**Six-axis CO2 snow blasting robot**

**Who needs it**
- We build blasting cells and sell them through dealers to plants that paint plastic panels. Dry snow cleaning replaces their wash lines.
- Dealers' fitters install the robot on site, so it must arrive as one machine.

**What it must do**
- Carry 10 kg, centred 100 mm ahead of the tool mounting face.
- Reach 2.3 m horizontally from the middle of its base to that face, and swing ±130° about the base.
- Tilt the tool 120° from straight ahead, to clean behind edges.
- Blast a strip at least 230 mm wide in one pass.
- Move the three main axes at 100°/s and each wrist axis at 360°/s.
- Return to a taught point within 1 mm.

**Limits**
- 800 kg at most, with everything that stands on the floor.
- Base within 700 × 1,000 mm.

**What it meets**
- Four M20 floor studs on a 496 × 630 mm rectangle.
- Liquid CO2 at 60 bar and air at 8 bar, from the booth roof 3 m above the floor.
- A separate control cabinet: 400 V drive outputs, 24 V, RS-485 and clean low-pressure air.

**Booth and safety**
- Two shifts a day, with dust, cold and condensation.
- Booth air can hold solvent vapour. Keep it out of motors and electronics, and cut motor power if that protection fails.
- No hose or cable near the tool may touch a panel.
- Hold the pose when power fails.
- If control fails at full speed, the main axes must stop mechanically, with the main structure still usable.

**Volume**
- 200 a year.

# The design

**What the brief loads**

1. **The worst pose is full stretch.** The payload's centre then lies 2.4 m from the shoulder: 10 kg × 9.81 × 2.4 m = 235 Nm. With the links' own weight I estimate 1,370 Nm about the shoulder axis. Two-shift duty means the drives must hold this continuously.

2. **The tool's supply sets the layout.** Four air hoses and one CO2 hose must reach the tool without hanging near a panel. I lead them through the forearm and a hollow wrist. Outside hoses would need a free loop at the wrist, just where the panel is.

**Links and reach**

3. **Arm 1,000 mm, forearm 1,220 mm.** The shoulder stands 300 mm ahead of the waist axis. With the elbow open to its limit of 140°, the tool face is 2.30 m from the shoulder, so 2.60 m from the waist axis.

4. **The elbow motor stays at the shoulder.** A motor and reducer on the elbow weigh 34 kg. At full stretch they add 34 × 9.81 × 0.92 m = 307 Nm, and the shoulder's drive would carry the whole sum, about 1,680 Nm, above its 1,600 Nm rating. Instead, a 180 mm crank and a link rod form a parallelogram, so that two drives at the shoulder share the load.
   - At the open end the rod's lever shrinks to 180 × sin 140° = 116 mm. The peak of 1,400 Nm then loads it with 12 kN.
   - Its 25 × 35 × 3 mm steel tube sees about 38 MPa. It would buckle near 60 kN.

**Three main drives**

5. **A spur stage ahead of each cycloidal reducer.** Shoulder and elbow have 86/22 × 81 = 317:1. At the shoulder's rated torque, 81:1 alone would ask 1,600/81 = 20 Nm of an 8 Nm motor; 317:1 asks 5 Nm. The price is motor speed: 112°/s needs 5,910 of the allowed 6,000 rpm.

6. **Light side wheels.** The idlers and input wheels are 16 mm wide and spoked, because their inertia counts 81² times at the output.

7. **Friction carries the output joints.** Fifteen M12 screws of grade 10.9 hold each of arm and crank: 15 × 55 kN × 0.1 × 55.2 mm = 4,550 Nm, against a peak of 3,100 Nm. A pilot centres each piece and one diamond dowel clocks it.

8. **A hollow waist reducer.** Its motor stands 135 mm off the axis and drives at 136:1, which leaves a 68 mm passage for the cables.

**A wrist that hoses can pass**

9. **Two slanted seams instead of one bend joint.** A single joint would kink the hoses by the whole 120°. Two seams at 35° spread the bend over three kinks of 35°, 70° and 35°, and give 140° in all. Seams at 30° would give exactly 120° and no margin. The hoses turn freely in a 34 mm bush at the wrist's rear, and a rubber grip holds them in the spindle.

10. **Motors low, gears at the tip.** The three wrist motors weigh 9.5 kg and sit in the arm's belly, 333 to 558 mm above the shoulder. Belts, mitre gears, 7:1 planetary reducers and three shafts side by side lead forward to the roll wheel and two nested tubes in the wrist.

| Check | Needed | Available |
|---|---|---|
| Bend, payload: 98 N × 0.283 m | 28 Nm | 60 Nm rated |
| Roll, payload: 98 N × 0.279 m | 27 Nm | 60 Nm rated |
| Planetary reducer: 60 × 17/63 | 16 Nm | 19 Nm |
| Universal joint at peak: 90 × 17/63 | 24 Nm | 30 Nm |
| Motor: 60/39.9 | 1.5 Nm | 2.4 Nm |

At least 32 Nm are left in the first two rows for the wrist's own weight, whose moment is still to be worked out.

11. **Play is set at assembly.** Crossed roller bearings carry the seams. The ring bevel gears are lapped in pairs and set by peeled shims.

**Snow and air**

12. **The nozzles are the narrowest place.** Fifteen 0.2 mm orifices total 0.47 mm², against 5.4 mm² in the CO2 hose's fitting. The pressure therefore drops at the nozzle, where the snow should form. The air throats total 19 mm², against 44 mm² in the supply hose's fitting.

13. **Five blocks of three nozzles.** The outer nozzles are 260 mm apart. The bar has a 16° knee, so its two parts fan out.

**Cables, hoses and booth air**

14. **Motion is shared over length.** The waist's turn is shared by 1.24 m of harness, which lies in a spiral in the foot and then rises to the turret. Nothing electric passes the elbow. The tool hoses twist with roll plus tool turn, so the controller limits that sum to ±270°.

15. **Purged spaces.** Clean air flows through arm, foot, turret and electronics hood. A pressure and flow switch at the outlet opens the cabinet's stop chain.

**Stopping a runaway**

16. **Buffers on all three main axes.** I estimate 610 J at the waist at full speed, while its buffer takes 160 J. A soft steel pin bends to absorb the rest and is then renewed, which spares the castings. Shoulder buffers take 400 J, elbow buffers at most 160 J. At full speed each of these axes' rotors alone brings ½ × 0.00105 kg m² × (619/s)² = 200 J, and its two wheels about 320 J more, so stronger buffers or yielding stops must be designed.

**Making 200 a year**

- **Ductile iron, sand-cast:** foot, turret, gear cases and crank, where stiffness and steel bearing fits matter. Outer faces have draft, and machined faces 3 mm of stock.
- **Aluminium A356, sand-cast:** arm, elbow, forearm and wrist housings, which the shoulder must lift.
- **16MnCr5, cut and case-hardened:** gears and toothed tubes.
- **6061, milled:** mounts, gearbox, valve block and distributor.
- **Plate, laser-cut:** the arm's covers, floor plate and socket plate.
- **Bought:** motors with brakes and resolvers, reducers, bearings, seals, belts, universal joints, valves and nozzles.

**Order of assembly**

1. Seal the foot, lower the turret with its reducer onto it, and fit the waist motor.
2. Build the arm with wrist motors, crank and rod, and hang it between the cheeks.
3. Slide in both side reducers, then add gear cases, wheels and covers.
4. Build the elbow gearbox between the fork's cheeks, fit belts and bearing cups, and lower the elbow housing on.
5. Bolt on the forearm. Slide in the wrist with its three shafts and clamp these at the open elbow.
6. Add tool, valves and electronics, pull in the harness and close the covers.
7. Set the robot on its plate, thread the tool hoses and set the turn counters.

For service, the arm's front window lets the wrist motors out.

**Check against the brief**

- Payload 10 kg: to be tested at full stretch; two drives, rated 1,600 and 1,050 Nm, share an estimated 1,370 Nm.
- Reach: met, 2.60 m.
- Swing: met, ±150°.
- Tool tilt: met, 140°.
- Strip: met, 260 mm between outer nozzles. At the knee the nozzles' mouths are 32 mm apart instead of 18 mm, so even cleaning is to be tested.
- Speeds: met for each axis moved on its own, 112°/s on the main axes and at least 400°/s on the wrist axes.
- Return within 1 mm: to be tested. There are no encoders behind the gears.
- Mass: met, 704 kg.
- Base: met, 580 × 820 mm.
- One machine on arrival: met, it leaves on its plate. It is lifted under a spreader by two M16 eyes, one of them the rigger's. Each lifts 700 kg, and the whole weighs 704 kg.
- Floor studs and cabinet connections: met, M20 on 496 × 630 mm and the foot's sockets for power, signals and air.
- CO2 at 60 bar: to be tested. Valve, hoses and fittings are rated for 100 bar. The drilled blocks and their plugs are tested with water at 1.5 × 60 = 90 bar, then blown dry. Liquid trapped ahead of the valve can burst the hose as it warms, so a relief valve must be added.
- Two-shift duty: to be tested, above all the twisting hoses. Dust, cold and condensation too: the forearm isn't purged, and its bare steel shafts need a coating.
- Booth air: to be tested. The purge switch must be seen to cut motor power. The two valve coils sit outside the purged space, so they are cast in resin and approved for zone 1. The battery stays live if the purge fails, and needs its own explosion protection. Snow jets build up static charge, but the earth wires end at the arm: the jet bar must be earthed too.
- Hoses clear of panels: met from the forearm's root to the tool face, where they run inside; the short hoses on the bar are to be tested on real panels.
- Holding without power: to be tested; every motor has a brake.
- Mechanical stop: not met at shoulder and elbow, whose buffers are too weak, nor with the arm leaned far back, where the rod can strike the turret's lid before any buffer acts; at the waist to be tested. After a full-speed crash the rod's bearings need inspection.

The rod's hazard stays open too. With the arm leaned far back, the controller must keep the forearm low, or the rod meets the turret's lid. If control fails there, no buffer prevents the blow, and a broken rod would let the forearm fall. With the elbow at 90° the rod reaches the lid at about 45° of lean, while the rear shoulder buffer acts only at 61.5°. Before release, a rear stop must be worked out that holds the arm before the rod can reach the lid at any elbow angle, which costs some backward lean. The model doesn't have it yet. One trade-off remains: there is no balancer, so the two motors at the shoulder carry all the weight. The first turret castings are checked by ultrasound in the upper cheek.

design.py (build123d, millimetres) builds the pieces and their assembly, and ends with product, the parts list, where each made piece names the folder of its shop programs. Its other words: bodies: what moves as one, the first standing still; joins: how the copies of a body hold; joints: a tree, each at 0 in the pose drawn; loops: pins that close a linkage; couples: gears, screws, belts and cables; order: each copy with the way it comes from, and how far; show: about six seconds of the product at work; stands: false if it is held, hung or bolted down; mounted: what a wall, door or bench holds; yearly: how many are made in a year; spec: the ratings, loads, sizes and flows of such a product; drives: what moves each axis; tools: tool points with their payload; harnesses: wires and cables with their ends, holds and runs, cut to length. Part 1 of 6:

FILE: design.py
"""Six-axis hollow-wrist painting robot that carries a CO2 snow jet bar. Millimetres and degrees."""

from collections import defaultdict
from contextlib import contextmanager
from functools import cache
from math import acos, asin, atan, atan2, cos, degrees, hypot, pi, radians, remainder, sin, tan
from typing import NamedTuple

from build123d import *


class Bolts(NamedTuple):
    """A screwed joint. Its face lies on the tapped piece, with z toward the heads."""
    face: Location
    spots: list
    size: int
    length: int
    grip: float  # from the face to the seat of the head
    sunk: float = 0  # counterbore above that seat
    kind: str = "ISO4762"
    dowels: tuple = ()  # the last only keeps the piece from turning about the first, or about a pilot
    dowel: int = 0
    grade: str = ""  # where 8.8 is not enough


class Bearing(NamedTuple):
    name: str
    bore: float
    outside: float
    width: float
    grams: float
    flange: float = 0
    kind: str = "ball"


def polar(radius, angle, centre=(0, 0)):
    return centre[0] + radius * cos(radians(angle)), centre[1] + radius * sin(radians(angle))


def circle_of(radius, count, first=0.0):
    return [polar(radius, first + k * 360 / count) for k in range(count)]


def four(x, y):
    return [(x, y), (-x, y), (-x, -y), (x, -y)]


def up(z):
    return Pos(0, 0, z)


def facing(origin, z_dir, x_dir):
    return Location(Plane(origin, x_dir, z_dir))


def radial(angle, radius, z, centre=(0, 0)):
    """On a round face, with z pointing outward."""
    return Pos(*centre, z) * Rot(0, 0, angle) * facing((radius, 0, 0), (1, 0, 0), (0, 1, 0))


HERE, FLIP, MIDDLE = Location(), Rot(180, 0, 0), [(0, 0)]
RIGHT, LEFT = 1, -1
SIDE = {s: facing((0, 0, 0), (s, 0, 0), (0, s, 0)) for s in (RIGHT, LEFT)}
FRONT = facing((0, 0, 0), (0, -1, 0), (1, 0, 0))
REAR = facing((0, 0, 0), (0, 1, 0), (-1, 0, 0))

# ---- Shop sizes
DRAFT = 1.1
STOCK = 3  # on the machined faces of castings
LEAD = 0.5  # lead-in chamfer
DRILL_POINT = 118
PLAY = 0.06  # comes off pilots and running shafts
TIGHT = 0.01  # on the seats of turning bearing rings, k6
CLOSE = 0.02  # play on the ground pilots that centre a spur wheel
SNUG = 0.02  # comes off the seats of outer rings that only their fit holds, N7
DIAMOND = (0.2, 0.7, 0.03)  # a diamond dowel's free half: its two lands and its waist as shares of the diameter, and what comes off over the lands
GASKET, GASKET_SHEET = 1, 1.2  # squeezed under its cover, and as cut
PITCH = {3: 0.5, 4: 0.7, 5: 0.8, 6: 1, 8: 1.25, 10: 1.5, 12: 1.75, 16: 2, 20: 2.5, 25: 1.5, 32: 1.5}
CLEAR = {3: 3.4, 4: 4.5, 5: 5.5, 6: 6.6, 8: 9, 10: 11, 12: 13.5, 16: 17.5, 20: 22}
COUNTERBORE = {4: 7.5, 5: 9.5, 6: 11, 8: 15, 10: 17.5, 12: 20, 16: 26, 20: 42}
PLAIN_WASHER = (6.4, 12, 1.6)  # ISO 7089, M6
HEADS = {"ISO4762": {3: (5.5, 3, 2.5), 4: (7, 4, 3), 5: (8.5, 5, 4), 6: (10, 6, 5), 8: (13, 8, 6), 10: (16, 10, 8), 12: (18, 12, 10), 16: (24, 16, 14), 20: (30, 20, 17)},
         "ISO7380": {5: (9.5, 2.75, 3), 6: (10.5, 3.3, 4), 8: (14, 4.4, 5)}}  # across, high, key

# ---- Skeleton
PLATE = (580, 820, 19.05)
SHOULDER_AHEAD, SHOULDER_HEIGHT = 300, 560
ARM_LENGTH, FOREARM_LENGTH = 1000, 1220
CRANK_LENGTH = 180
WRIST_RISE = 48  # of the wrist's axis above the elbow's
SLANT, WRIST_SPAN, FLANGE_REACH = 35, 130, 82
SLANT_LENGTH = WRIST_SPAN / 2 / cos(radians(SLANT))
WAIST, LEAN, DIP, ROLL, BEND, TWIST = 9, -21, 20, -166, 4 * 360 / 63, 168
WAIST_RANGE, LEAN_RANGE, OPENING_RANGE = (-150, 150), (-60, 85), (45, 140)
WRIST_RANGE = (-720, 720)  # the gearing itself is endless
HOSE_TURN = (-270, 270)  # of the twist wheel in the forearm: that is roll plus twist, and all that the hoses are wrung by
OPENING = 90 - DIP + LEAN  # between arm and forearm

BASE = up(PLATE[2])
TURRET = BASE * Rot(0, 0, WAIST)
TO_SHOULDER = Pos(0, -SHOULDER_AHEAD, SHOULDER_HEIGHT)
SHOULDER = TURRET * TO_SHOULDER
ARM = SHOULDER * Rot(LEAN, 0, 0)
CRANK = SHOULDER * Rot(DIP, 0, 0)
FOREARM = ARM * up(ARM_LENGTH) * Rot(DIP - LEAN, 0, 0)
TO_WRIST = Pos(0, -FOREARM_LENGTH, WRIST_RISE) * FRONT
WRIST = FOREARM * TO_WRIST
INNER = WRIST * Rot(0, 0, ROLL)
TO_SEAM_A = Rot(0, SLANT, 0)  # both seams have their z toward the middle housing
SEAM_A = INNER * TO_SEAM_A
KNUCKLE = SEAM_A * Rot(0, 0, BEND)
ACROSS = up(SLANT_LENGTH) * Rot(0, -2 * SLANT, 0) * up(SLANT_LENGTH) * FLIP
SEAM_B = KNUCKLE * ACROSS * Rot(0, 0, BEND)
TO_SEAM_B = Rot(0, -SLANT, 0) * FLIP
NOSE = SEAM_B * TO_SEAM_B.inverse()
SPINDLE = NOSE * Rot(0, 0, TWIST)
TOOL = SPINDLE * up(FLANGE_REACH)

# ---- Bearings and seals; the ball bearings have C3 clearance for their tight seats
B6001, B6002 = Bearing("6001", 12, 28, 8, 22, kind="sealed ball"), Bearing("6002", 15, 32, 9, 30)
B6205, B6206 = Bearing("6205", 25, 52, 15, 128), Bearing("6206", 30, 62, 16, 200)
B6014, B6818, B6815 = Bearing("6014", 70, 110, 20, 600, kind="sealed ball"), Bearing("6818", 90, 115, 13, 280), Bearing("6815", 75, 95, 10, 150)
B6711, B6810 = Bearing("6711", 55, 68, 7, 50), Bearing("6810", 50, 65, 7, 52, kind="sealed ball")
BRA6008, BCRBH6013 = Bearing("RA6008", 60, 76, 8, 90, kind="preloaded crossed roller"), Bearing("CRBH6013", 60, 90, 13, 300, kind="preloaded crossed roller")
BF6806 = Bearing("F6806", 30, 42, 7, 28, 45, "sealed ball")
B3204 = Bearing("3204", 20, 47, 20.6, 160, kind="sealed ball")
B21304 = Bearing("21304", 20, 52, 15, 160, kind="spherical roller")  # the elbow's pivots tilt with the housing's skirts, and must not wedge them apart
NEEDLES, PINION_NEEDLES = (12, 16, 10), (15, 21, 14)  # drawn cups HK1210 and HK1514-RS: shaft, outside, wide
JOURNAL, PINION_JOURNAL = NEEDLES[0] - 0.01, PINION_NEEDLES[0] - 0.01  # hardened and ground, h6
PINION_SEAT = PINION_NEEDLES[1] - 0.04  # R7, which a drawn cup wants in light metal
BEARING_FLANGE = 1.5
WAIST_SEAL, SLEEVE_SEAL, SHOULDER_SEAL = (360, 400, 18), (75, 95, 10), (170, 200, 12)
ELBOW_SEAL, NOSE_SEAL = (30, 40, 4), (75, 88, 5)
ROLL_SEAL, SEAM_SEAL = (146, 154, 4), (138, 146, 4)  # slim sections, which the seal maker turns to order
SEAL_OVERSIZE = 0.3  # of the rubber jacket, DIN 3760
GROOVE = (4.1, 2.3)  # wide and deep, for an O-ring of 3 on a face
CIRCLIPS = {10: (9.6, 1, 13.2), 15: (14.3, 1, 19.5), 25: (23.9, 1.2, 30), 30: (28.6, 1.5, 37), 60: (57, 2, 67), 75: (72, 2.5, 84)}  # DIN 471: groove, thick, outside
SPIRAL_RINGS = (60, 75)  # the wrist has no room for lugs
BORE_CLIP = (79, 2.5, 69)  # spiral ring for a bore of 76: groove, thick, inside

# ---- Floor plate and foot
ANCHORS = four(248, 315)
ANCHOR_HOLE, ANCHOR_SLOT, ANCHOR_WASHER, ANCHOR_STUD = 26, (20, 72), (22, 60, 4), 36
FOOT_FLANGE, FOOT_CORNER = (536, 556, 42), 70
FOOT_DRUM = [(0, 20), (254, 20), (252, 92, 8), (239, 100, 8), (237, 174, 8), (203, 220), (0, 220)]
FOOT_TOP = 217
FOOT_ROOM = [(0, 84), (140, 84), (146, 78), (221, 78, 8), (221, 170, 8), (197, 194), (197, 240), (0, 240)]
FOOT_CELLAR = [(0, -9), (216, -9), (213, 62, 10), (0, 62)]
DECK = (62, 80)
SOCKET_BOX, SOCKET_WINDOW = (210, 335, 140), (160, 70)  # wide, rear face, high
SOCKET_FACE = Pos(0, SOCKET_BOX[1], 78) * REAR
SOCKET_PLATE = (196, 106, 4.76)
POWER_SOCKET, SIGNAL_SOCKET, PURGE_INLET, EARTH_STUD = (-28, 0), (56, 14), (56, -20), (28, -24)
STOP_FACE = Pos(0, -255, 0) * FRONT
OVERRUN = 1.5  # degrees from the end of a range to its buffer
BUFFER, WAIST_BUFFER, SHOULDER_BUFFER = (30, 25, 8, 14), (40, 50, 8, 14), (63, 50, 10, 14)  # across, high, stud, its length; they take 45, 160 and 400 J
# At full speed and reach the waist brings 610 J. What its buffer cannot take bends the mild steel stop pin, at 23 to 35 kN, and the pin is then renewed.
STOP_PIN, STOP_PIN_LEVELS, STOP_RADIUS = 30, (146, 208, 258), 305  # across; its tip, the mouth and the floor of its socket; from the axis
STOP_PIN_GROOVE, STOP_PIN_SCREW = (26, 9, 240), (8, 20)  # across, wide, level; thread, long
STOP_SEAT = round(STOP_RADIUS * sin(radians(WAIST_RANGE[1] + OVERRUN)) - STOP_PIN / 2 - WAIST_BUFFER[1])
STOP_BLOCK, STOP_HEIGHT = [(-58, 50), (58, 50), (58, 124, 12), (STOP_SEAT, 140, 4), (STOP_SEAT, 182, 2), (-STOP_SEAT, 182, 2), (-STOP_SEAT, 140, 4), (-58, 124, 12)], 161
STOP_THICK = 40
FOOT_BOLTS = Bolts(HERE, four(215, 228), 20, 60, 43, 20, dowels=[(-160, 252), (160, -252)], dowel=12)
FOOT_SLOT = (FOOT_BOLTS.dowel + 0.02, 15, FOOT_BOLTS.dowel + 2)  # for the second dowel, pointing at the first: wide, long, deep
CELLAR_CLAMP, CLAMP_HEIGHT = Rot(0, 0, 130) * Pos(165, 0, DECK[0]) * Rot(0, 180, 0), 32
TRAY, TRAY_SPACER = (410, 3), (6, 10, 50, 8)  # across, thick; thread, across flats, long, stud
TRAY_FACE, TRAY_BOLTS = up(DECK[0]) * FLIP, Bolts(HERE, circle_of(194, 3, 80), 6, 12, TRAY[1] + PLAIN_WASHER[2])
CLAMP_BOLTS = Bolts(HERE, [(-26, 0), (26, 0)], 6, 12, 4)
POWER_SOCKET_BOLTS = Bolts(HERE, four(41.5, 16), 4, 10, 5)
FOOT_WASHER = (21, 37, 3)
CELLAR_SEAL = (6, 1.7, 2)  # wide, depth of its rebate, as cut; the foot itself stands on the plate
WAIST_DRAIN, WAIST_FILLER = radial(180, 248, 84.5), Pos(-82, 52, 232)  # the filler lies in the turret's floor, and takes the breather
WAIST_OIL_LEVEL = radial(180, 218, 200) * Rot(-36, 0, 0)  # opened while the waist is filled: it lets out the air under the seal, and then oil
OIL_PLUG, PLUG_SEAT = (16, 21), 24
BREATHER = (19, 16, 4)  # across flats, high, passage
SOCKET_BOLTS = Bolts(HERE, four(89, 44) + [(0, 44), (0, -44)], 6, 16, SOCKET_PLATE[2] + GASKET)
EARTH_WASHER = (6.4, 11, 0.7)
EARTH_BOLT = Bolts(HERE, MIDDLE, 6, 8, EARTH_WASHER[2] + 1)  # each on a face that is masked from the paint
PLATE_EARTH = Pos(*EARTH_STUD, -SOCKET_PLATE[2]) * FLIP
FOOT_EARTHS, EARTH_SEAT = [Pos(x, y, DECK[0] + 1) * FLIP for x, y in ((56, 178), (-56, 178), (96, 150))], 34  # from the socket, to its plate, to the turret
STOP_BOLTS = Bolts(HERE, [(-40, 76), (40, 76), (0, 150)], 12, 55, STOP_THICK, dowels=[(-35, 130), (35, 130)], dowel=12)

# ---- Waist reducer, size RV-200C
WAIST_CARRIER, WAIST_BORE, WAIST_PILOT, WAIST_FLANGE = 260, 102, 310, 347
WAIST_LEVELS = (93, 130, 165, 182)  # case, flange from and to, top
CARRIER_BOLTS = Bolts(up(DECK[1]) * FLIP, circle_of(90, 9, 10), 16, 40, 17, 6, dowels=[polar(115, 30)], dowel=12)
WAIST_BOLTS = Bolts(up(WAIST_LEVELS[2]) * FLIP, circle_of(164.5, 8, 22.5), 12, 55, WAIST_LEVELS[2] - WAIST_LEVELS[1], dowels=[polar(165, 90)], dowel=10)
SLEEVE_BORE, SLEEVE_FLANGE, SLEEVE_TOP = 68, (100, 6), 252
SLEEVE_BOLTS = Bolts(up(DECK[1] - SLEEVE_FLANGE[1]), circle_of(44, 3, 30), 5, 14, SLEEVE_FLANGE[1])
WAIST_WHEEL_SEAT, GEAR_ROOF = 190, 218
DECK_O_RINGS = [((248, 3), DECK[1]), ((120, 3), DECK[1])]  # on both sides of the carrier's bolts
SLEEVE_GROOVE, SLEEVE_O_RING = ((72, 3), DECK[1] - SLEEVE_FLANGE[1]), (73, 3)  # this ring lies on its groove's outer wall, to which the purge air presses it
WAIST_WHEEL_BOLTS = Bolts(up(WAIST_WHEEL_SEAT), circle_of(57, 6), 6, 22, 15, 7)

# ---- Main gear stages and motors
MODULE, PINION_TEETH, WHEEL_TEETH, FACE_WIDTH = 2.5, 22, 86, 30
SIDE_FACE, SPOKES = 16, (6, 10, 48, 96)  # the wheels of axes 2 and 3 are light, for their inertia counts 81 x 81 times: spokes, wide, from and to radius
BACKLASH = 0.15  # mm off the teeth of each wheel ahead of a reducer
SPUR_BACKLASH = 0.04  # of each spur gear of the wrist: the centres may close by 0.11, twice what their fits allow
BEVEL_BACKLASH = 0.01  # of each ring gear of the wrist; these are lapped in pairs after hardening, and set by shims
WAIST_RATIO, SHOULDER_RATIO = 34.86, 81
PINION_SPAN, WHEEL_SPAN = MODULE * (PINION_TEETH + WHEEL_TEETH) / 2, MODULE * WHEEL_TEETH
MOTOR_FRAME, MOTOR_PILOT, MOTOR_SHAFT = 112, 110, 24
MOTOR_LENGTHS = (14, 125, 168, 195)  # to the end of flange, stator, brake and resolver
MOTOR_COLLAR, MOTOR_TIP = 22, 41
MOTOR_SPIGOT, MOTOR_O_RING = 3.5, (80, 3)
MOTOR_SOCKETS = {"power": (14, 146, 26), "resolver": (-17, 146, 19)}  # aside, behind the flange, across
MOTOR_SOCKET_HEIGHT = 14
KEY = (8, 3.3)  # DIN 6885: wide, deep in the hub
MOTOR_BOLTS = Bolts(FLIP, four(46, 46), 8, 25, MOTOR_LENGTHS[0])
PINION_WASHER = (8.4, 30, 4)
PINION_BOLT = Bolts(up(MOTOR_TIP), MIDDLE, 8, 16, 1 + PINION_WASHER[2])
WAIST_MOTOR = Pos(0, PINION_SPAN, 237) * FLIP
SIDE_MOTOR = (158, -268)  # behind and above the shoulder
MOTOR_SPAN = hypot(*SIDE_MOTOR)
IDLER = polar(WHEEL_SPAN, degrees(atan2(SIDE_MOTOR[1], SIDE_MOTOR[0]) - acos((WHEEL_SPAN**2 + MOTOR_SPAN**2 - PINION_SPAN**2) / (2 * WHEEL_SPAN * MOTOR_SPAN))))

# ---- Turret
TURRET_HALF, TURRET_DEPTH, TURRET_CORNER, TURRET_WALL = 200, 238, 85, 13
TURRET_LEVELS = (220, 233, 480, 490)  # underside, floor, roof, lid seat
SADDLE = 215
RING_RADIUS, CHEEK_INSIDE = 183, 168
CHEEK_BOSS = [(0, 119), (118, 119, 8), (134, CHEEK_INSIDE - 4, 6), (141, CHEEK_INSIDE + 1), (0, CHEEK_INSIDE + 1)]
MOTOR_WINDOW = (8, 136, 120, 10)  # shift to the rear, long, high, corner
HOOD_WINDOW = (345, -140, 110, 60, 20)
LID_CENTRE, LID_SIZE, LID_CORNER, LID_RIM, LID_HEIGHT = 76, (380, 312), 76, 22, 55
LID_FACE = Pos(0, LID_CENTRE, TURRET_LEVELS[3])
TURRET_CEILING, RIM_RELIEF = 461, (11, 23)  # the lid's rim is cored out from below, to stay near the walls' thickness: deep at the ceiling, slope
LID_BOLTS = Bolts(HERE, four(181, 42) + four(160, 128) + four(55, 147), 6, 20, 9 + GASKET, 4)
FINGER = (70, 226, 340, 272, 320)  # the stop pin's boss: wide, from and to behind the axis, high at its end and at the wall
STOP_HORN, SHOULDER_STOP = (-116, -60), -92  # the sides of the buffers' seat, and their middle
HUB_LUG, HUB_LUG_REACH, NECK_LUG = -38, 200, (64, 154)  # on the arm: angle and reach; behind and along
FORWARD_STOP = Rot(LEAN_RANGE[1] + OVERRUN + HUB_LUG, 0, 0) * Pos(SHOULDER_STOP, SHOULDER_BUFFER[1], 30 - HUB_LUG_REACH) * FRONT  # each is square to its lug's face
REAR_STOP = Rot(LEAN_RANGE[0] - OVERRUN, 0, 0) * Pos(SHOULDER_STOP, NECK_LUG[0] + SHOULDER_BUFFER[1], NECK_LUG[1]) * FRONT
STOP_SEATS = [TO_SHOULDER * FORWARD_STOP, TO_SHOULDER * REAR_STOP]
BRIDGE, BRIDGE_HEIGHT = (324, 56, 7.94), 400
BRIDGE_BOLTS = Bolts(up(BRIDGE_HEIGHT), [(-150, 0), (150, 0)], 8, 20, BRIDGE[2])
BRIDGE_LUG = (20, 16, 24)  # a boss under each screw, on a rib as thick as the cast wall: across, rib, high
BRIDGE_EARTHS = [(-118, 0), (118, 0)]
SADDLE_GLAND = TO_SHOULDER * Rot(50, 0, 0) * Pos(-28, 0, 8 - SADDLE)
RETURN_HOSE, RETURN_FITTING, RETURN_ASIDE = 12, (14, 9, 8), Pos(36, 0, 0)  # the purge air's way back: across; thread, stud, passage; beside each gland
# The robot is lifted under a spreader, by its eye and by the rigger's in the second seat, with the arm leaned until the weight hangs between them.
EYE_SEATS = {side: TO_SHOULDER * Pos(side * 182, 0, RING_RADIUS + 4) for side in SIDE}
TEST_PORT, TEST_PLUG = facing((-128, -256, 278), (1, -1, 0), (1, 1, 0)), (25, 34)  # takes a gauge for the purge pressure; thread, head
SMALL_PLUG, PLUG_PITCH = (14, 10), 1.5  # thread, long; its taper is left off
LEAK_PORTS = [TO_SHOULDER * SIDE[side] * radial(270 - 60 * side, RING_RADIUS - 1, 184) for side in SIDE]  # show oil that gets past a reducer's O-ring

# ---- Shoulder reducers, size RV-160N
OUTPUT_FACE, REDUCER_PILOT, REDUCER_FLANGE = 114, 202, 238
REDUCER_LEVELS = (134, 160, 188, 218)  # case, flange from and to, input end
REDUCER_BOLTS = Bolts(up(REDUCER_LEVELS[1]), circle_of(110, 12), 10, 45, REDUCER_LEVELS[2] - REDUCER_LEVELS[1])
OUTPUT_SPOTS = [polar(radius, 90 + 120 * k + a) for radius, angles in ((64, (-22, 0, 22)), (42, (-16, 16))) for k in range(3) for a in angles]
OUTPUT_BOLTS = Bolts(up(OUTPUT_FACE), OUTPUT_SPOTS, 12, 120, 90, 14, grade="10.9")  # 15 x 55 kN hold 4550 Nm on an oily face, without the dowel
OUTPUT_DOWEL, OUTPUT_DOWEL_SEAT = 12, Rot(0, 0, 30) * Pos(64, 0, OUTPUT_FACE) * FLIP  # the pilot centres the carrier, and one diamond dowel in it clocks arm or crank
O_RING, O_RING_LEVELS = (196, 3), (147, 208)  # on the case's pilots, in the turret and in the gear case
OUTPUT_GROOVE, OUTPUT_O_RING = (149, 3), (150, 3)  # the ring lies on its groove's outer wall, to which the oil presses it
INPUT_SHAFT = 30
INPUT_FLOAT = 1  # the 6002 locates that shaft; the outer ring of its 6205 slides in the cover, H7, and has this room behind it

# ---- Gear cases: behind and above the shoulder, at the rim
DRUM_RADIUS, CASE_WALL = 128, 14
CASE_LEVELS = (216, 222, 252, 312, 334)  # floor, ring, top of its cone, rim, cover
LOBE = [(-91, -40), (-91, -186, 20), (-108, -206, 20), (-108, -356, 45), (150, -372, 60), (250, -338, 22), (250, -196, 24), (162, -192, 12), (124, 0)]
LOBE_BEVEL = [(-108, -150, 200), (-108, -340, 258), (-20, -372, 200)]
GEAR_PLANE = TURRET_HALF + MOTOR_COLLAR
CASE_BOLTS = Bolts(up(TURRET_HALF) * FLIP, circle_of(158, 12, 15), 10, 40, TURRET_HALF - CHEEK_INSIDE - 5, 5, dowels=[polar(165, -60)], dowel=10)
COVER_SPOTS = [polar(DRUM_RADIUS - 7, a) for a in (20, 85, 150, 212)] + [(-101, -225), (-89, -339), (40, -358), (160, -360), (243, -290), (200, -201), (135.5, -100)]
COVER_DOWELS = [(-84, -140), (243, -240)]
OIL_PLUGS = [(60, -40), (70, -328)]
CASE_VENT = (88, RING_RADIUS - 5, 223)  # opened while the case is filled: degrees ahead of the bottom, radius, level
IDLER_SEAT, IDLER_SHIM = 212, (30, 42, 2)
IDLER_BOLT = Bolts(up(IDLER_SEAT), MIDDLE, 12, 60, 49)

# ---- Electronics hood, on the right side: behind and above the shoulder
HOOD_PLATE = 7.94
HOOD_SEAT = TURRET_HALF + HOOD_PLATE
HOOD_OUTLINE = [(203, 46), (203, -128), (293, -218), (430, -218), (470, -178), (470, 10), (430, 50), (243, 86)]
HOOD_ROWS = [(HOOD_SEAT + 5, 0), (364, 4), (409, 30), (417, 44)]  # out from the middle, drawn in by
HOOD_CORNER, HOOD_RIM, HOOD_WALL = 58, 17, 6
HOOD_BOLTS = Bolts(up(HOOD_SEAT), [(194, 16), (194, -100), (320, -227), (404, -227), (479, -150), (479, -20), (395, 66), (276, 89)], 6, 16, 8 + GASKET)
HOOD_PAD = (13, 0.5, 2)  # the milled seat under each screw's head: across, over the flange, its stock
HOOD_PLATE_BOLTS = Bolts(up(TURRET_HALF), [(u, v) for u in (272, 418) for v in (-105, -165)], 8, 20, HOOD_PLATE)
HOOD_GLAND, HOOD_VENT = (325, HOOD_WINDOW[1]), (375, HOOD_WINDOW[1])
BOARD, BOARD_CORNER, BOARD_HOLES = (160, 100, 1.6), 3, four(74, 44) + [(0, -44)]
BOARD_SEAT, STANDOFF = Pos(337, -14, HOOD_SEAT), 12
BATTERY_SEAT, PURGE_SEAT = Pos(232, -20, HOOD_SEAT), Pos(443, -58, HOOD_SEAT)
BATTERY, PURGE_UNIT, PURGE_OUTLET = (36, 64, 70), (30, 44, 70), 14
BOARD_BOLTS = Bolts(up(STANDOFF), BOARD_HOLES, 3, 6, BOARD[2])
BATTERY_BOLTS = Bolts(HERE, [(0, -39), (0, 39)], 4, 10, 3)
PURGE_BOLTS = Bolts(HERE, [(0, -29), (0, 29)], 4, 10, 3)

# ---- Vertical arm. Rows: height, left, right, front, rear, corner
ARM_ROWS = [(60, -100, 45, -108, 62, 10), (108, -100, 45, -112, 62, 10), (138, -100, 76, -114, 62, 10), (205, -100, 76, -120, 62, 10), (228, -114, 108, -160, 80, 10),
            (266, -141, 141, -157, 86, 10), (636, -141, 141, -92, 86, 10), (682, -106, 106, -84, 78, 12), (725, -105, 105, -61, 70, 14), (850, -108, 108, -55, 62, 14), (1000, -110, 110, -60, 60, 14)]
BELLY_ROWS = [(230, -92, 72, -130, 70, 6), (244, -105, 91, -146, 73, 6), (272, -130, 130, -130, 78, 6), (632, -130, 130, -67, 78, 6), (679, -98, 98, -63, 70, 6), (723, -97, 97, -54, 62, 7), (850, -100, 100, -47, 54, 7), (ARM_LENGTH - 8, -101, 101, -52, 52, 7)]
NECK_ROWS = [(40, -84, 25, -98, 53, 6), (112, -90, 36, -102, 53, 6), (142, -91, 67, -105, 53, 6), (212, -91, 67, -111, 53, 6)]
HUB_RADIUS, HUB_SIDES, HUB_SLOT = 135, (-117, -84, 25, 45), (-52, 135)  # the slot's angles run from straight down toward the rear
FOLD_LUG = [(-24, 0, 3), (74, 0, 6), (72, -44, 14), (-24, -20, 8)]  # from the middle of the face that the crank's buffer meets
FOLD_RIB, FOLD_RIB_SIDE = [(-18, -4), (10, 80, 6), (32, 80, 6), (62, -4)], 62  # ties that lug to the hub's rim, beside the crank's tail
OPEN_LUG = (52, 42, 4)  # wide, long, corner
FORK_GAP, FORK_FLOOR, FORK_OUTSIDE = 64, 850, 110
BELT_ROOM = (100, 69, 96)  # in the head of each closed cheek: across, from and to
CUP, CUP_FLANGE, CUP_LEVELS = 68, 100, (95.5, 106, 113)  # the elbow bearing's cup closes the port for the pulleys: bottom, flange from and to
CUP_BOLTS = Bolts(up(CUP_LEVELS[1]), circle_of(42, 6), 5, 12, 4, 3, "ISO7380")
CUP_O_RING, CUP_O_RING_AT = (62, 3), 101
CAGE_ROOM, CUP_BOSS = (24, 41, 3), (20, 46, 93)  # a groove for the bearing's cage, and the ring that backs it: inside, outside, deep or level
ELBOW_BEARING = CUP_LEVELS[2] - B21304.width
COVER_FACE = Pos(0, -120, 453) * Rot(-10, 0, 0) * FRONT
COVER_OUTLINE, COVER_WINDOW, COVER_THICK = [(76, 196), (135, 172)], (216, 336, 30), 6.35
COVER_BOLTS = Bolts(HERE, four(122, 160) + four(122, 53) + four(63, 183), 8, 18, COVER_THICK + GASKET)
BELLY_HALF = 138
HATCH_CENTRE, HATCH, HATCH_WINDOW = (-24, 368), (196, 190, 4.76), (150, 144, 20)
HATCH_BOLTS = Bolts(HERE, four(87, 84) + [(0, 84), (0, -84), (87, 0), (-87, 0)], 6, 14, HATCH[2] + GASKET)
HATCH_FACE = {s: Pos(s * BELLY_HALF, *HATCH_CENTRE) * SIDE[s] for s in SIDE}
ARM_GLAND = Pos(-28, 0, NECK_ROWS[-1][0]) * FLIP
ARM_BUFFER = Pos(0, -60, 805) * FRONT

# ---- Crank and link rod
CRANK_RADIUS, CRANK_SIDES = 98, (47, 117)
ROD_X, CLEVIS_HALF, CLEVIS_GAP, CLEVIS_EYE = 80, 28, 28, 27
ROD_TUBE, ROD_EYE, ROD_SHANK = (25, 35, 3), 31, 85
ROD_TONGUE = ROD_TUBE[0] / 2 - ROD_TUBE[2] - 0.3  # half its thickness
CLEVIS = Pos(ROD_X, CRANK_LENGTH, 0) * SIDE[RIGHT]
LEVER_NOTCH = [(160, 32, 12), (128, 13, 16), (70, 58)]  # in the lever's upper edge: it clears the arm's neck while the folded elbow squeezes its buffer
FOLD_REACH, OPEN_REACH, ELBOW_OVERRUN = 142, 175, 1
ELBOW_BUFFER = (50, 30, 10, 14)  # takes 150 J, and is short, for the rod nears the arm's back at the open end; the folded end has a buffer like the waist's
CRANK_BUFFER = Pos(96, -FOLD_REACH, -30) * FLIP
OPEN_BUFFER, OPEN_SIDE = Pos(ROD_X + ELBOW_BUFFER[0] / 2, -OPEN_REACH, 4), ROD_X + ELBOW_BUFFER[0]
FOLD_STOP = Rot(90 - OPENING_RANGE[0] + ELBOW_OVERRUN, 0, 0)  # the crank, seen from the arm, as each buffer meets its lug
OPEN_STOP = Rot(90 - OPENING_RANGE[1] - ELBOW_OVERRUN, 0, 0)
FOLD_FACE, OPEN_FACE = FOLD_STOP * CRANK_BUFFER * up(WAIST_BUFFER[1]), OPEN_STOP * OPEN_BUFFER * up(ELBOW_BUFFER[1])
ROD_RELIEF = (56, 80, 16)  # a groove across the hub lets the rod pass to 147 degrees: angle above the lever, floor from the axis, half width
LINK_PIN, PIN_STEP, PIN_WELL, PIN_SPACER = 16, 22, 28, 26  # across: in the inner cheek, in the outer one, its counterbore, the spacers
CLEVIS_PLAY, PIN_PAD = 0.2, (38, -30)  # beside the outer cheek; the washer's pad on the inner one: across, level
PIN_BOLT = Bolts(up(PIN_PAD[1] + 1) * FLIP, MIDDLE, 8, 20, 1 + PINION_WASHER[2])

# ---- Wrist drives in the arm, by axis: side, behind, height, middle of the belt
WRIST_DRIVES = {4: (LEFT, 16, 558, 75.5), 5: (RIGHT, 16, 333, 75.5), 6: (LEFT, 16, 435, 89)}
MOTOR_PAD, MOTOR_PADS = 70, [(-43, 497, 244), (39, WRIST_DRIVES[5][2], 118), (43, 497, 34)]  # behind; aside, height, long
ARM_EARTH, DIFFUSER_SEAT = [Pos(x, MOTOR_PAD, MOTOR_PADS[2][1]) * FRONT for x in (62, 26)]
ARM_EARTH_BOLT, DIFFUSER = EARTH_BOLT._replace(length=12), (14, 30)
BRACKET_SETBACK, BRACKET_THICK, BRACKET_FOOT, BRACKET_HEAD = 18.5, 10, (50, 114), 41
BRACKET_SPOTS, BRACKET_TRAVEL = [(z, x) for z in (-48, 48) for x in (-12, -31)], 6
BRACKET_WAY_OUT = [(0, 0, 125), (-60, 0, 170)]
DRIVE_WAYS_OUT = {4: [(0, -2, 0), (0, 0, -60), (0, -300, 50)], 5: [(0, -2, 0), (0, 0, 40), (0, -300, 50)], 6: [(0, -300, 50)]}  # through the front window
SMALL_FRAME, SMALL_PILOT, SMALL_SHAFT, SMALL_KEY = 80, 70, 14, (5, 2.3)  # DIN 6885
SMALL_LENGTHS = (76, 104, 124)  # to the end of stator, brake and resolver
SMALL_BOLTS = Bolts(FLIP, circle_of(45, 4, 45), 5, 16, 7)
SMALL_SOCKETS = {"power": (95, 17, 13), "resolver": (115, 19, 10)}  # behind the flange, long, wide
SMALL_SOCKET_HEIGHT = 10
PULLEY_TEETH, BELT_PITCH, BELT = (26, 40), 5, (9, 2)  # HTD 5M: 85 N of pull at rated torque and 125 N at peak, of 160 N allowed
PULLEYS = [teeth * BELT_PITCH / pi - 1.14 for teeth in PULLEY_TEETH]  # across the teeth, at the motor and at the elbow
PULLEY_FLANGES, PULLEY_HUB = (44, 11.5, 14.5), (30, 8)  # at the motor: across, between and over them; across, long
PULLEY_WIDTH, PULLEY_RECESS = 12, (50, 3)  # at the elbow; the recess takes the circlip and the ring on the bearing cup
BELT_GUIDES = (67, 0.8)  # the flanges of those pulleys, which pass the cup's port: across, thick

# ---- Elbow gearbox
SHAFT_PITCH = 36
SHAFTS = {4: (-SHAFT_PITCH, LEFT), 5: (SHAFT_PITCH, RIGHT), 6: (0, RIGHT)}  # aside, and the side on which its bevel wheel lies
BOX_HALF, BOX_ENDS, BOX_HEIGHT, BOX_WINDOW = 62, (-82, 57), 50, (56.5, -36, 33, 10)
BOX_LEVELS = (-41, -25, 42)  # underside, floor of the grease room, seat of its lid
BOX_BOLTS = Bolts(up(BOX_HEIGHT), [(s * x, y) for s in SIDE for x, y in ((40, 50), (20, -71))], 6, 22, 10, dowels=[(-55, -58), (55, -58)], dowel=6)
BOX_LID, BOX_LID_ENDS = 1.9, (-48, 43)
BOX_LID_BOLTS = Bolts(up(BOX_LEVELS[2]), [(x, y) for x in (-54, 0, 54) for y in (-42, 38)], 5, 12, BOX_LID + GASKET, kind="ISO7380")
RETAINER, RETAINER_FACE = (124, 52, 3.04), Pos(0, BOX_ENDS[0], 0) * FRONT
RETAINER_BOLTS = Bolts(HERE, four(56, 20), 5, 12, RETAINER[2])
BEVEL_MODULE, BEVEL_TEETH, BEVEL_RIM, BEVEL_HUB, WHEEL_HUB = 2, 16, 34, 22, 20  # three mitre pairs
BEVEL_LEVELS, BEVEL_SCREW = (11.5, 19, 30), 25  # from the apex: face, back of the rim, end of the hub
MITRE_BACKLASH = 0.03
INPUT_BEARINGS = (44, 74)  # ahead of the elbow
KEYED_END, SLEEVE_END, WHEEL_PIN = 10, 25, 4
FEATHER, SHAFT_FEATHER = (3, 1.4, 1.8), (4, 1.8, 2.5)  # DIN 6885: wide, deep in the hub, deep in the shaft
SHORT_KEY, LONG_KEY, SHAFT_KEY = 8, 14, 16
PINION_KEY = BEVEL_LEVELS[2] - 1.5 - LONG_KEY / 2

# ---- Planetary reducers of the wrist, size 50, on two mounts ahead of the elbow gearbox, and their shafts
PLANETARY, PLANETARY_PILOT, PLANETARY_HUB, PLANETARY_RATIO = (50, 47), 35, (22, 8), 7
PLANETARY_SCREW = -PLANETARY[1] - PLANETARY_HUB[1] / 2
PLANETARY_KEY = PLANETARY_SCREW + 4
PLANETARY_SHAFT, PLANETARY_COLLAR, PLANETARY_TIP = 12, 9, 29
OUTPUT_KEY = (PLANETARY_COLLAR + PLANETARY_TIP) / 2
NEAR, FAR = 0, 1
MOUNT_OF = {4: FAR, 5: FAR, 6: NEAR}
MOUNT, MOUNT_WEB, MOUNT_GAP = (124, 80, 68), 8, 54  # wide, high, long
MOUNT_BOLTS = [Bolts(HERE, four(x, 33), 6, 70, MOUNT[2] - 7, 7, dowels=[(-11, 33), (11, -33)], dowel=5) for x in (46, 24)]
PLANETARY_BOLTS = Bolts(HERE, circle_of(22, 4, 45), 4, 14, MOUNT_WEB)
GUARD, GUARD_FACE = (104, 84, 1.9), Pos(0, -MOUNT[1] / 2, 56) * FRONT  # under the far mount
GUARD_BOLTS = Bolts(GUARD_FACE, [(x, y) for x in (-44, 44) for y in (-32, -4)], 5, 12, GUARD[2], kind="ISO7380")
JOINT, JOINT_BORE, JOINT_CROSS = (25, 74), (16, 20), (14, 7)  # universal joint DIN 808: across, long; its plain bore; its cross and trunnions
JOINT_CLAMP, JOINT_SLIT, JOINT_PIN = (30, 20), 1, (6, 24)
JOINT_BOLTS = Bolts(Pos(-10, JOINT_SLIT / 2, 0) * FRONT, [(0, 7), (0, 15)], 4, 14, 6.5, 8, grade="12.9")  # 2 x 6 kN hold 35 Nm without the key; the peak is 24 Nm
HUB_COLLAR, HUB_SPIGOT = 8, 20  # long
STUB_BORE = (PLANETARY_SHAFT - 0.03, 22)  # shrunk on, it holds 60 Nm
DRIVE_TUBE = (20, 2)

# ---- Elbow housing. Rows: along, half width, top, shoulder radius
ELBOW_ROWS = [(-253, 110, 178, 70), (-150, 119, 187, 74), (-60, 123, 179, 74), (40, 123, 152, 70), (140, 122, 124, 66), (221, 116, 101, 60)]
ELBOW_HEM = [(-260, -38), (-234, -38), (-228, -8, 10), (-84, -8, 20), (30, -128, 62), (205, -30, 30), (220, -19), (215, 250), (-260, 250)]
ELBOW_FRONT, ELBOW_WALL, ELBOW_DECK = -250, 7, (-100, 60)
CAP_FACE = Pos(0, 42, 156) * Rot(-15, 0, 0)
CAP, CAP_RIM, CAP_HEIGHT = (176, 272), 14, 38
CAP_BOLTS = Bolts(HERE, four(81, 45) + [(0, 129), (0, -129)], 5, 14, 4 + GASKET, 30)
PIVOT_FACE, PIVOT_SPIGOT, PIVOT_FLANGE = 127, 32, (70, 6)
PIVOT_FILLET, PIVOT_CHAMFER = 2, 2.5  # under the flange, and the room for it at the mouth of the seat
PIVOT_SHIM = (20.1, 28, 0.5)  # peeled until the elbow has no end float
GREASE_RING = (PIVOT_SPIGOT, B21304.outside + SNUG, 1.5)
PIVOT_BOLTS = Bolts(up(PIVOT_FACE), circle_of(26, 4, 45), 6, 16, PIVOT_FLANGE[1], kind="ISO7380")

# ---- Forearm. Rows: along, half width, underside, top, upper and lower corner
FOREARM_ROWS = [(-258, 88, -28, 156, 84, 78), (-380, 85, -28, 146, 81, 75), (-580, 81, -28, 134, 77, 70), (-790, 79, -30, 126, 75, 68), (-930, 81, -37, 124, 78, 76), (-1030, 83, -42, 124, 81, 81), (-1137, 83, -42, 124, 81, 81)]
FOREARM_WALL, FOREARM_FLANGE = 6, 14
FOREARM_BOLTS = Bolts(Pos(0, ELBOW_FRONT, 0) * FRONT, [(-30, 166), (30, 166), (-92, 132), (-99, 82), (99, 82), (-98, 0), (98, 0)], 10, 30, FOREARM_FLANGE, dowels=[(-99, 42), (99, 42)], dowel=8)
INLET = facing((93, ELBOW_FRONT, 130), (-0.17, -1, -0.12), (1, -0.17, 0))
INLET_BORE, INLET_ANGLE, FAIRING_LENGTH = 40, 28, 380
HOSE_GUIDE, GUIDE_ENDS = (35, 1.5), (26, 620)  # along the inlet
HANGER, HANGER_SEAT = (46, 20, 56), INLET * up(GUIDE_ENDS[1] - 4)  # across the eye, thick, to the end of its stem
HANGER_BOLT = Bolts(Pos(0, HANGER[2], 0) * REAR, MIDDLE, 8, 25, 12, 4, "ISO7380")
TOP_PAD = (-860, 24, 20, 127)  # along, half width, half length, top
GATE_PAD = Pos(0, -690, -30) * FLIP  # where the casting is fed
RIB = [(-260, 7, 172), (-660, 3, 129)]  # along, half width, top

# ---- Wrist drive end: along the roll axis from where the first seam's axis meets it
ADAPTER_DROP, ADAPTER_RIM, ADAPTER_PILOT, ADAPTER_BORE = 7, 166, 152, 124
ADAPTER_LEVELS = (-164, -120, -86, -76)
ADAPTER_CENTRE = (0, -ADAPTER_DROP)
TIP_BOLTS = [Bolts(radial(a, ADAPTER_PILOT / 2, -104, ADAPTER_CENTRE), MIDDLE, 8, 16, 6, 4, "ISO7380") for a in (20, 160, 270)]
SPUR_MODULE, SPUR_PINION, SPUR_WIDTH = 1.5, 17, 14
SPUR_WHEELS = {4: (63, -112), 5: (63, -138), 6: (47, -162)}  # teeth, rear face
CROSS_PIN, CROSS_PINS = 5, {5: (-119, 87), 6: (-144, 63)}  # where they lie, and the wheel's hub
CARRIER_THICK, PINION_RELIEF = 42, (32, -96)
LONG_PINIONS, PINION_LUG = (4, 5), 21  # their tips run in two lugs of the adapter
ACCESS_PLUG = (16, 8)  # across, long
LINER_BUSH = (34, 16)
CARRIER_WALL = B6810.width + 1 + LINER_BUSH[1]  # the carrier's upper half
WEAR_BORE = 38
CARRIER_SCREWS = Bolts(up(ADAPTER_LEVELS[0]) * FLIP, [(s * x, y) for s in SIDE for x, y in ((63, 27), (17, 70))], 5, 45, 35, 7, dowels=[(-66, 16), (66, 16)], dowel=5)
PINION_FLOAT = 1.5  # each way, for the forearm grows more with heat than the shafts do
PINION_TAIL, PINION_CLIP = 20, ADAPTER_LEVELS[0] - CARRIER_THICK - PINION_FLOAT - CIRCLIPS[PINION_NEEDLES[0]][1]
PINION_SHOULDER = PINION_CLIP - 3
TAIL_KEY = PINION_SHOULDER - PINION_TAIL / 2

# ---- Wrist housings: along a seam's axis toward the middle housing
WRIST_RADIUS, SKIRT_RADIUS, NOSE_RADIUS, WRIST_BORE = 80, 77, 54, 46
NOSE_BLEND = 6  # at the foot of its cone
# A laminated shim lies on each side of a ring gear's bearing: one is peeled until the mesh has no shake, the other until the gear has no end float.
SHIM, SHIM_PACK = 0.5, 1  # as fitted with every size at its middle, and as bought, so that a gear can be set 0.5 either way
GEAR_SHIMS = {"Twist shim": (55.2, 60), "Twist wheel shim": (50.2, 54.5), "Spindle shim": (60.2, 66), "Relay shim": (71, 75.8), "Relay clip shim": (60.2, 65),
              "Bend shim": (75.2, 82), "Roll wheel shim": (90.2, 99.8), "Reaction shim": (100.2, 120)}
ROLLER = (100, 123, 146, 12)  # crossed roller bearing: bore, between the rings, outside, wide
ROLLER_SEAT = ROLLER[2] + 0.1  # the ring slides in, and its screws hold it
SEAM_LEVELS = (-5, 3, 8, 20)  # seam ring from and to, bearing from and to
SEAM_PILOT, SEAM_POCKET = 132, 14
INNER_RING_SPOTS, OUTER_RING_SPOTS = circle_of(55, 8, 22.5), circle_of(68, 8, 22.5)
ROLL_FACE = ADAPTER_LEVELS[3] + ROLLER[3]
ROLL_SEAT = up(ADAPTER_LEVELS[3] + SEAM_LEVELS[3]) * FLIP  # the roll bearing lies on it as a seam's does
OUTER_RING_BOLTS = Bolts(up(SEAM_LEVELS[3]) * FLIP, OUTER_RING_SPOTS, 4, 16, 7.5, 4.5)
ROLL_RING_BOLTS = OUTER_RING_BOLTS._replace(dowels=circle_of(68, 2), dowel=4)
INNER_RING_BOLTS = Bolts(up(SEAM_LEVELS[3]) * FLIP, INNER_RING_SPOTS, 4, 25, 19.5, 5.5)
ROLL_CLOCKING = -14  # the roll wheel's screws pass between the adapter's lugs
ROLL_BOLTS = Bolts(up(ROLL_FACE) * Rot(0, 0, ROLL_CLOCKING) * FLIP, INNER_RING_SPOTS, 4, 25, 17.5, 2.5)
SEAM_BOLTS = Bolts(up(SEAM_LEVELS[0]) * FLIP, [polar(74, a) for a in (66, 133, 180, 227, 294)], 4, 10, 4.5, 64)
OPEN_SEAM_SPOTS = SEAM_BOLTS.spots[1:-1]
RING_MODULE, RING_TEETH = 2.5, {"twist": 24, "bend": 36, "reaction": 46}
FLAT_CONE, STEEP_CONE = 90 - SLANT / 2, 90 - SLANT
TWIST_TUBE, TWIST_BORE, BEND_TUBE, REACTION_RING = 60, 42, 88, (94, 120)
RELAY_BEARING, BEND_BEARINGS, TUBE_HEAD = 30, ROLL_FACE - 3, -26
BEND_GEAR_STEP = (-15, 46)  # cut away where the two seams come close
SHELF = (50, 60, 72)  # the bend gear's flange from and to, back of the shelf
SHELF_BOLTS = Bolts(up(SHELF[1]) * FLIP, [polar(53, a) for a in (-75, -28, 28, 75)], 4, 12, 5.5, 4.5, dowels=[polar(53, a) for a in (-52, 52)], dowel=4)
NOSE_LEVELS = (49, 64, 72.5, 75)  # bearing from, nose ring from and to, spindle's end
NOSE_THROAT, SPINDLE_COLLAR = (82, 37, 25), 68  # the shoulders for the spindle's bearing: across, cast from, bored from; across
NOSE_BOLTS = Bolts(up(NOSE_LEVELS[1]), circle_of(49, 4, 45), 4, 12, 4, 4.5)
FLANGE = 100
FLANGE_BOLTS = Bolts(up(NOSE_LEVELS[3]), circle_of(29.5, 10, 18), 4, 8, 3, 4, dowels=[(29.5, 0)], dowel=4)
TOOL_BOLTS = Bolts(HERE, circle_of(42, 8, 22.5), 5, 12, 4, 5, dowels=[(0, 42)], dowel=5)

SPARE_BOLTS = TOOL_BOLTS._replace(spots=[polar(42, half + a) for half in (0, 180) for a in (-45, 0, 45)], sunk=0, dowel=0)  # empty holes, for other tools

MARK = (3, 2.5)  # across, deep
MARKS = {"Foot": [radial(180, 237, 160)],
         "Turret": [radial(180, TURRET_HALF, 240)] + [TO_SHOULDER * SIDE[side] * radial(angle, 122, 130) * Rot(20, 0, 0) for side, angle in ((LEFT, 42), (RIGHT, 120))],
         "Crank": [SIDE[RIGHT] * radial(120, CRANK_RADIUS - 1, 107)],
         "Wrist adapter": [radial(90, ADAPTER_RIM / 2, -81, ADAPTER_CENTRE)], "Inner housing": [radial(90, WRIST_RADIUS, -66)],
         "Inner seam ring": [radial(0, WRIST_RADIUS, -1)], "Middle housing": [radial(0, WRIST_RADIUS - 1, 12)], "Nose ring": [radial(270, NOSE_RADIUS, 68)]}
FLANGE_NOTCH = (7, 39, 2)  # wide, from radius, deep
ZERO_FACE, ZERO_PLATE = Pos(-62, -108, 98) * FRONT, (50, 18, 1.9, 60)  # the shoulder's pointer: long, wide, thick, to its tip
ZERO_BOLTS = Bolts(HERE, [(-16, 0), (16, 0)], 6, 8, ZERO_PLATE[2])
NIPPLE_SEAT = 13
NIPPLES = {"Inner housing": radial(203, SKIRT_RADIUS - 2, -33), "Nose housing": radial(90, 67.5, 28) * Rot(-25, 10, 0)}

# ---- Jet bar: up and ahead of the flange
TOOL_PLATE, TOOL_PLATE_BORE = (96, 9), 44
BEAM = (-26, 26, -80, -50, 100)  # sides, underside, top, front
BEAM_BOLTS = Bolts(up(TOOL_PLATE[1]) * FLIP, [(-14, 66), (10, 66)], 6, 20, TOOL_PLATE[1])
CHEEK_THICK, CHEEK_TAB = 6.35, [(-64, 99, 1), (-40, 99, 2), (-40, 69, 2), (-62, 69, 1)]  # the tab lines up the distributor
BAR_KNEE, BAR_SLOPES, BAR_WIDTH = (-44, 324), (19, 35), 35
JET_BLOCK, NOZZLE_PITCH = (40, 54, 30), 18  # across, along, high
JET_BLOCKS = (3, 2)  # before and behind the knee
CHEEK_FACE = facing((BEAM[1], 0, 0), (1, 0, 0), (0, 1, 0))
CHEEK_BOLTS = Bolts(CHEEK_FACE, [(-70, 42), (-71, 68), (-72, 91)], 5, 16, CHEEK_THICK, kind="ISO7380")
JET_BOLTS = Bolts(facing((JET_BLOCK[0] / 2, 0, 0), (1, 0, 0), (0, 1, 0)), [(-19, 22), (19, 22)], 5, 14, CHEEK_THICK, kind="ISO7380")
JET_PORTS = {"air": (9, 9, 12), "snow": (0, -9, 22)}  # inlet across and along, height of the gallery
JET_GALLERIES, GALLERY_PLUG = {"air": 4.5, "snow": 0}, (6, 5)  # aside; thread and length
DISTRIBUTOR_PLUGS = {"air": (8, 8), "snow": GALLERY_PLUG}
NOZZLE_STEM, AIR_THROAT, SNOW_ORIFICE = 2.5, 2.8, 0.2  # the narrowest places of both ways: 19 mm2 for air and 0.47 mm2 for CO2 in the whole bar
NOZZLE_PORT, STEM_SEAT = 15, (4.02, 19, 0.3)  # deep; the reamed seat between the galleries: across, deep, lead-in
STEM_O_RING, STEM_GROOVE = (NOZZLE_STEM, 1), (17.2, 1.4)  # squeezed by 24%; behind the nozzle's face, wide
DISTRIBUTOR = (-40, 26, 14, 66, 100)  # sides, top, rear, front
DISTRIBUTOR_BOLTS = Bolts(facing((0, BEAM[3], 83), (0, -1, 0), (1, 0, 0)), [(-17, 0), (0, 0)], 5, 30, 22, 8)
GALLERIES = [("air", 4, (-8, 8), (16, 0, -16)), ("air", -14, (-8, 8), (16, 0)), ("snow", -33, (0,), (16, 4.5, -7, -18.5, -30))]  # height, inlets, outlets
FITTING_HEIGHT = 14
PORTS = {4: (5, 0.8, 4, 2), 6: (5, 0.8, 4, 2.5), 8: (10, 1, 6, 5), 12: (12, 1.5, 8, 6), 16: (16, 1.5, 8, 7.5)}  # by hose: thread, pitch, stud, passage; ISO 9974 from M10 up
ANGLE_OUTLET = up(9) * Rot(-62, 0, 0) * up(14)  # of an angled fitting

# ---- Valve plate on the arm's right side: behind and up
HOSE_PLATE, HOSE_PLATE_THICK = (-6, 76, 490, 800), 6.35
HOSE_FACE = Pos(BELLY_HALF, 0, 0) * SIDE[RIGHT]
BLOCK_SEAT = HOSE_FACE * Pos(35, 0, HOSE_PLATE_THICK)
VALVE_BLOCK, VALVE_HEIGHT, VALVE_GALLERY, VALVE_WAY = (70, 50, 68), 610, 8, 9.5
VALVE_BOLTS = Bolts(up(-HOSE_PLATE_THICK), [(0, -16), (0, 16)], 6, 70, 62.35, 12)
VALVE_ROWS = {"air": (-20, (10, 26, 42, 58)), "snow": (20, (34,))}  # behind the middle, outlets from the plate
SOLENOID = (30, 50, 58, 110)  # wide, long, high, length of the coil
SOLENOID_BOLTS = Bolts(HERE, [(-9, -19), (9, 19)], 4, 35, 28)
LOWER_CLAMP, LOWER_CLAMP_HEIGHT = (76, 23, 44), 512
LOWER_CLAMP_BOLTS = Bolts(up(-HOSE_PLATE_THICK), [(-6, 0), (6, 0)], 5, 50, 42.35, 8)
UPPER_CLAMP, UPPER_CLAMP_HEIGHT, JAW = (25, 68), 777, 10  # long, high
UPPER_CLAMP_BOLTS = Bolts(HERE, [(-6, 0), (6, 0)], 5, 50, 44, 24)
JAW_BOLTS = Bolts(HERE, [(-7, -16), (7, 16)], 4, 20, JAW)
SQUEEZE = 0.5  # of a hose in its clamp
SUPPLY_HOSES, SUPPLY_OUT = {"air": 16, "snow": 12}, 28
COIL_LEAD, COIL_GRIP, COIL_LEADS = 5, 4.7, {"air": -33, "snow": 0}  # across, its bore in the clamp, behind the middle
COIL_RELIEF = (7, 5)  # across and deep, at both mouths of a lead's bore
ARM_HOSES, JET_HOSES = {"air": 8, "snow": 6}, {"air": 8, "snow": 4}

# ---- Bundles of the harness
WAIST_BUNDLE, ARM_BUNDLE, HOOD_BUNDLE, HOSE_SLEEVE = 17, 17, 18, 33
HOSE_GRIP = (20, 20)  # bore, long
GLAND_HEIGHT = 20
BOOTH_ROOF = 3000  # the supply comes down over the waist's axis


# ---- Features that many pieces share. Each works on the piece that is being built.
CUT = Mode.SUBTRACT


def disc(across, start, end, at=HERE, mode=Mode.ADD):
    """A cylinder along the z of one place, or of each in a list."""
    with Locations(*[place * up((start + end) / 2) for place in (at if isinstance(at, list) else [at])]):
        Cylinder(across / 2, abs(end - start), mode=mode)


def bore(across, start, end, at=HERE):
    disc(across, start, end, at, CUT)


def lead_in(across, at, size=LEAD):
    """Chamfers the mouth of a bore, whose z points out of the metal."""
    with Locations(at):
        Cone(across / 2 - size, across / 2 + 3 * size, 4 * size, mode=CUT)


def block(xs, ys, zs, at=HERE, mode=Mode.ADD):
    with Locations(at * Pos(*(sum(span) / 2 for span in (xs, ys, zs)))):
        Box(*(abs(b - a) for a, b in (xs, ys, zs)), mode=mode)


def plain_block(sizes):
    wide, long, high = sizes
    block((-wide / 2, wide / 2), (-long / 2, long / 2), (0, high))


def outline(corners):
    """A polygon of (x, y) or (x, y, radius)."""
    if sum(a[0] * b[1] - a[1] * b[0] for a, b in zip(corners, corners[1:] + corners[:1])) < 0:
        corners = corners[::-1]
    with BuildSketch() as sketch:
        Polygon(*[c[:2] for c in corners], align=None)
        for x, y, radius in (c for c in corners if len(c) > 2):
            fillet(sketch.vertices().sort_by_distance((x, y, 0))[0], radius)
    return sketch.face()


def oblong(wide, long, corner, centre=(0, 0)):
    return outline([(centre[0] + x, centre[1] + y, corner) for x, y in four(wide / 2, long / 2)])


def grown(face, by):
    return Face(face.outer_wire().offset_2d(by)) if by else face


def ridged(left, right, low, high, corner, low_corner=None):
    """A rounded section whose lower and upper sides fall away from the parting, x = 0, by the draft."""
    a, b, under = -left * tan(radians(DRAFT)), right * tan(radians(DRAFT)), low_corner or corner
    return outline([(0, low), (right, low + b, under), (right, high - b, corner), (0, high), (left, high - a, corner), (left, low + a, under)])


def prism(face, start, end, at=HERE, mode=Mode.ADD, draft=0):
    """Extrudes a sketch along the z of a place; with draft it narrows toward its end."""
    with BuildPart(mode=Mode.PRIVATE) as solid:
        extrude(face, abs(end - start), dir=(0, 0, 1), taper=draft)
        if end < start:
            mirror(about=Plane.XY, mode=Mode.REPLACE)
    add(at * up(start) * solid.part, mode=mode)


def spun(profile, at=HERE, mode=Mode.ADD):
    """Revolves a profile of (radius, z) or (radius, z, fillet)."""
    with BuildPart(mode=Mode.PRIVATE) as solid:
        revolve(Plane.XZ * outline(profile), Axis.Z)
    add(at * solid.part, mode=mode)


def stepped(start, outside, inside=(), at=HERE, lead=LEAD):
    """A turned body from steps of (diameter, up to z), with its outer edges chamfered."""
    def walk(steps):
        levels = [start] + [z for _, z in steps]
        return [(d / 2, z) for (d, _), pair in zip(steps, zip(levels, levels[1:])) for z in pair]

    points = [Vector(*p) for p in walk(outside) + walk(inside or [(0, outside[-1][1])])[::-1]]
    profile = []
    for before, corner, after in zip(points[-1:] + points, points, points[1:] + points[:1]):
        a, b = before - corner, after - corner
        size = min(lead, 0.4 * a.length, 0.4 * b.length)
        profile += [corner + a.normalized() * size, corner + b.normalized() * size] if corner.X and b.cross(a).Z > 0 and size > 0.15 else [corner]
    spun([(p.X, p.Y) for p in profile], at)


def places(spots, at=HERE):
    return [at * Pos(*spot) for spot in spots]


def tap_drill(size):
    return round(size - PITCH[size] + 0.01, 1)


def tapped(size, depth, at, through=False):
    """Tapped holes below the given places; a blind one is drilled three pitches deeper."""
    bore(size, -depth, 0.5, at)
    if not through:
        bore(tap_drill(size), -depth - 3 * PITCH[size], -depth, at)


def thread_depth(bolts):
    return round(bolts.length - bolts.grip + 1.6 * PITCH[bolts.size], 1)


def tapped_for(bolts, at=HERE, through=0):
    """The tapped side of a screwed joint, with tight holes for its dowels."""
    tapped(bolts.size, through or thread_depth(bolts), places(bolts.spots, at * bolts.face), bool(through))
    if bolts.dowel:
        seats = places(bolts.dowels, at * bolts.face)
        bore(bolts.dowel - 0.02, -(through or bolts.dowel + 0.5), 0.5, seats)
        if not through:
            bore(bolts.dowel - 0.2, -bolts.dowel - 2, 0, seats)
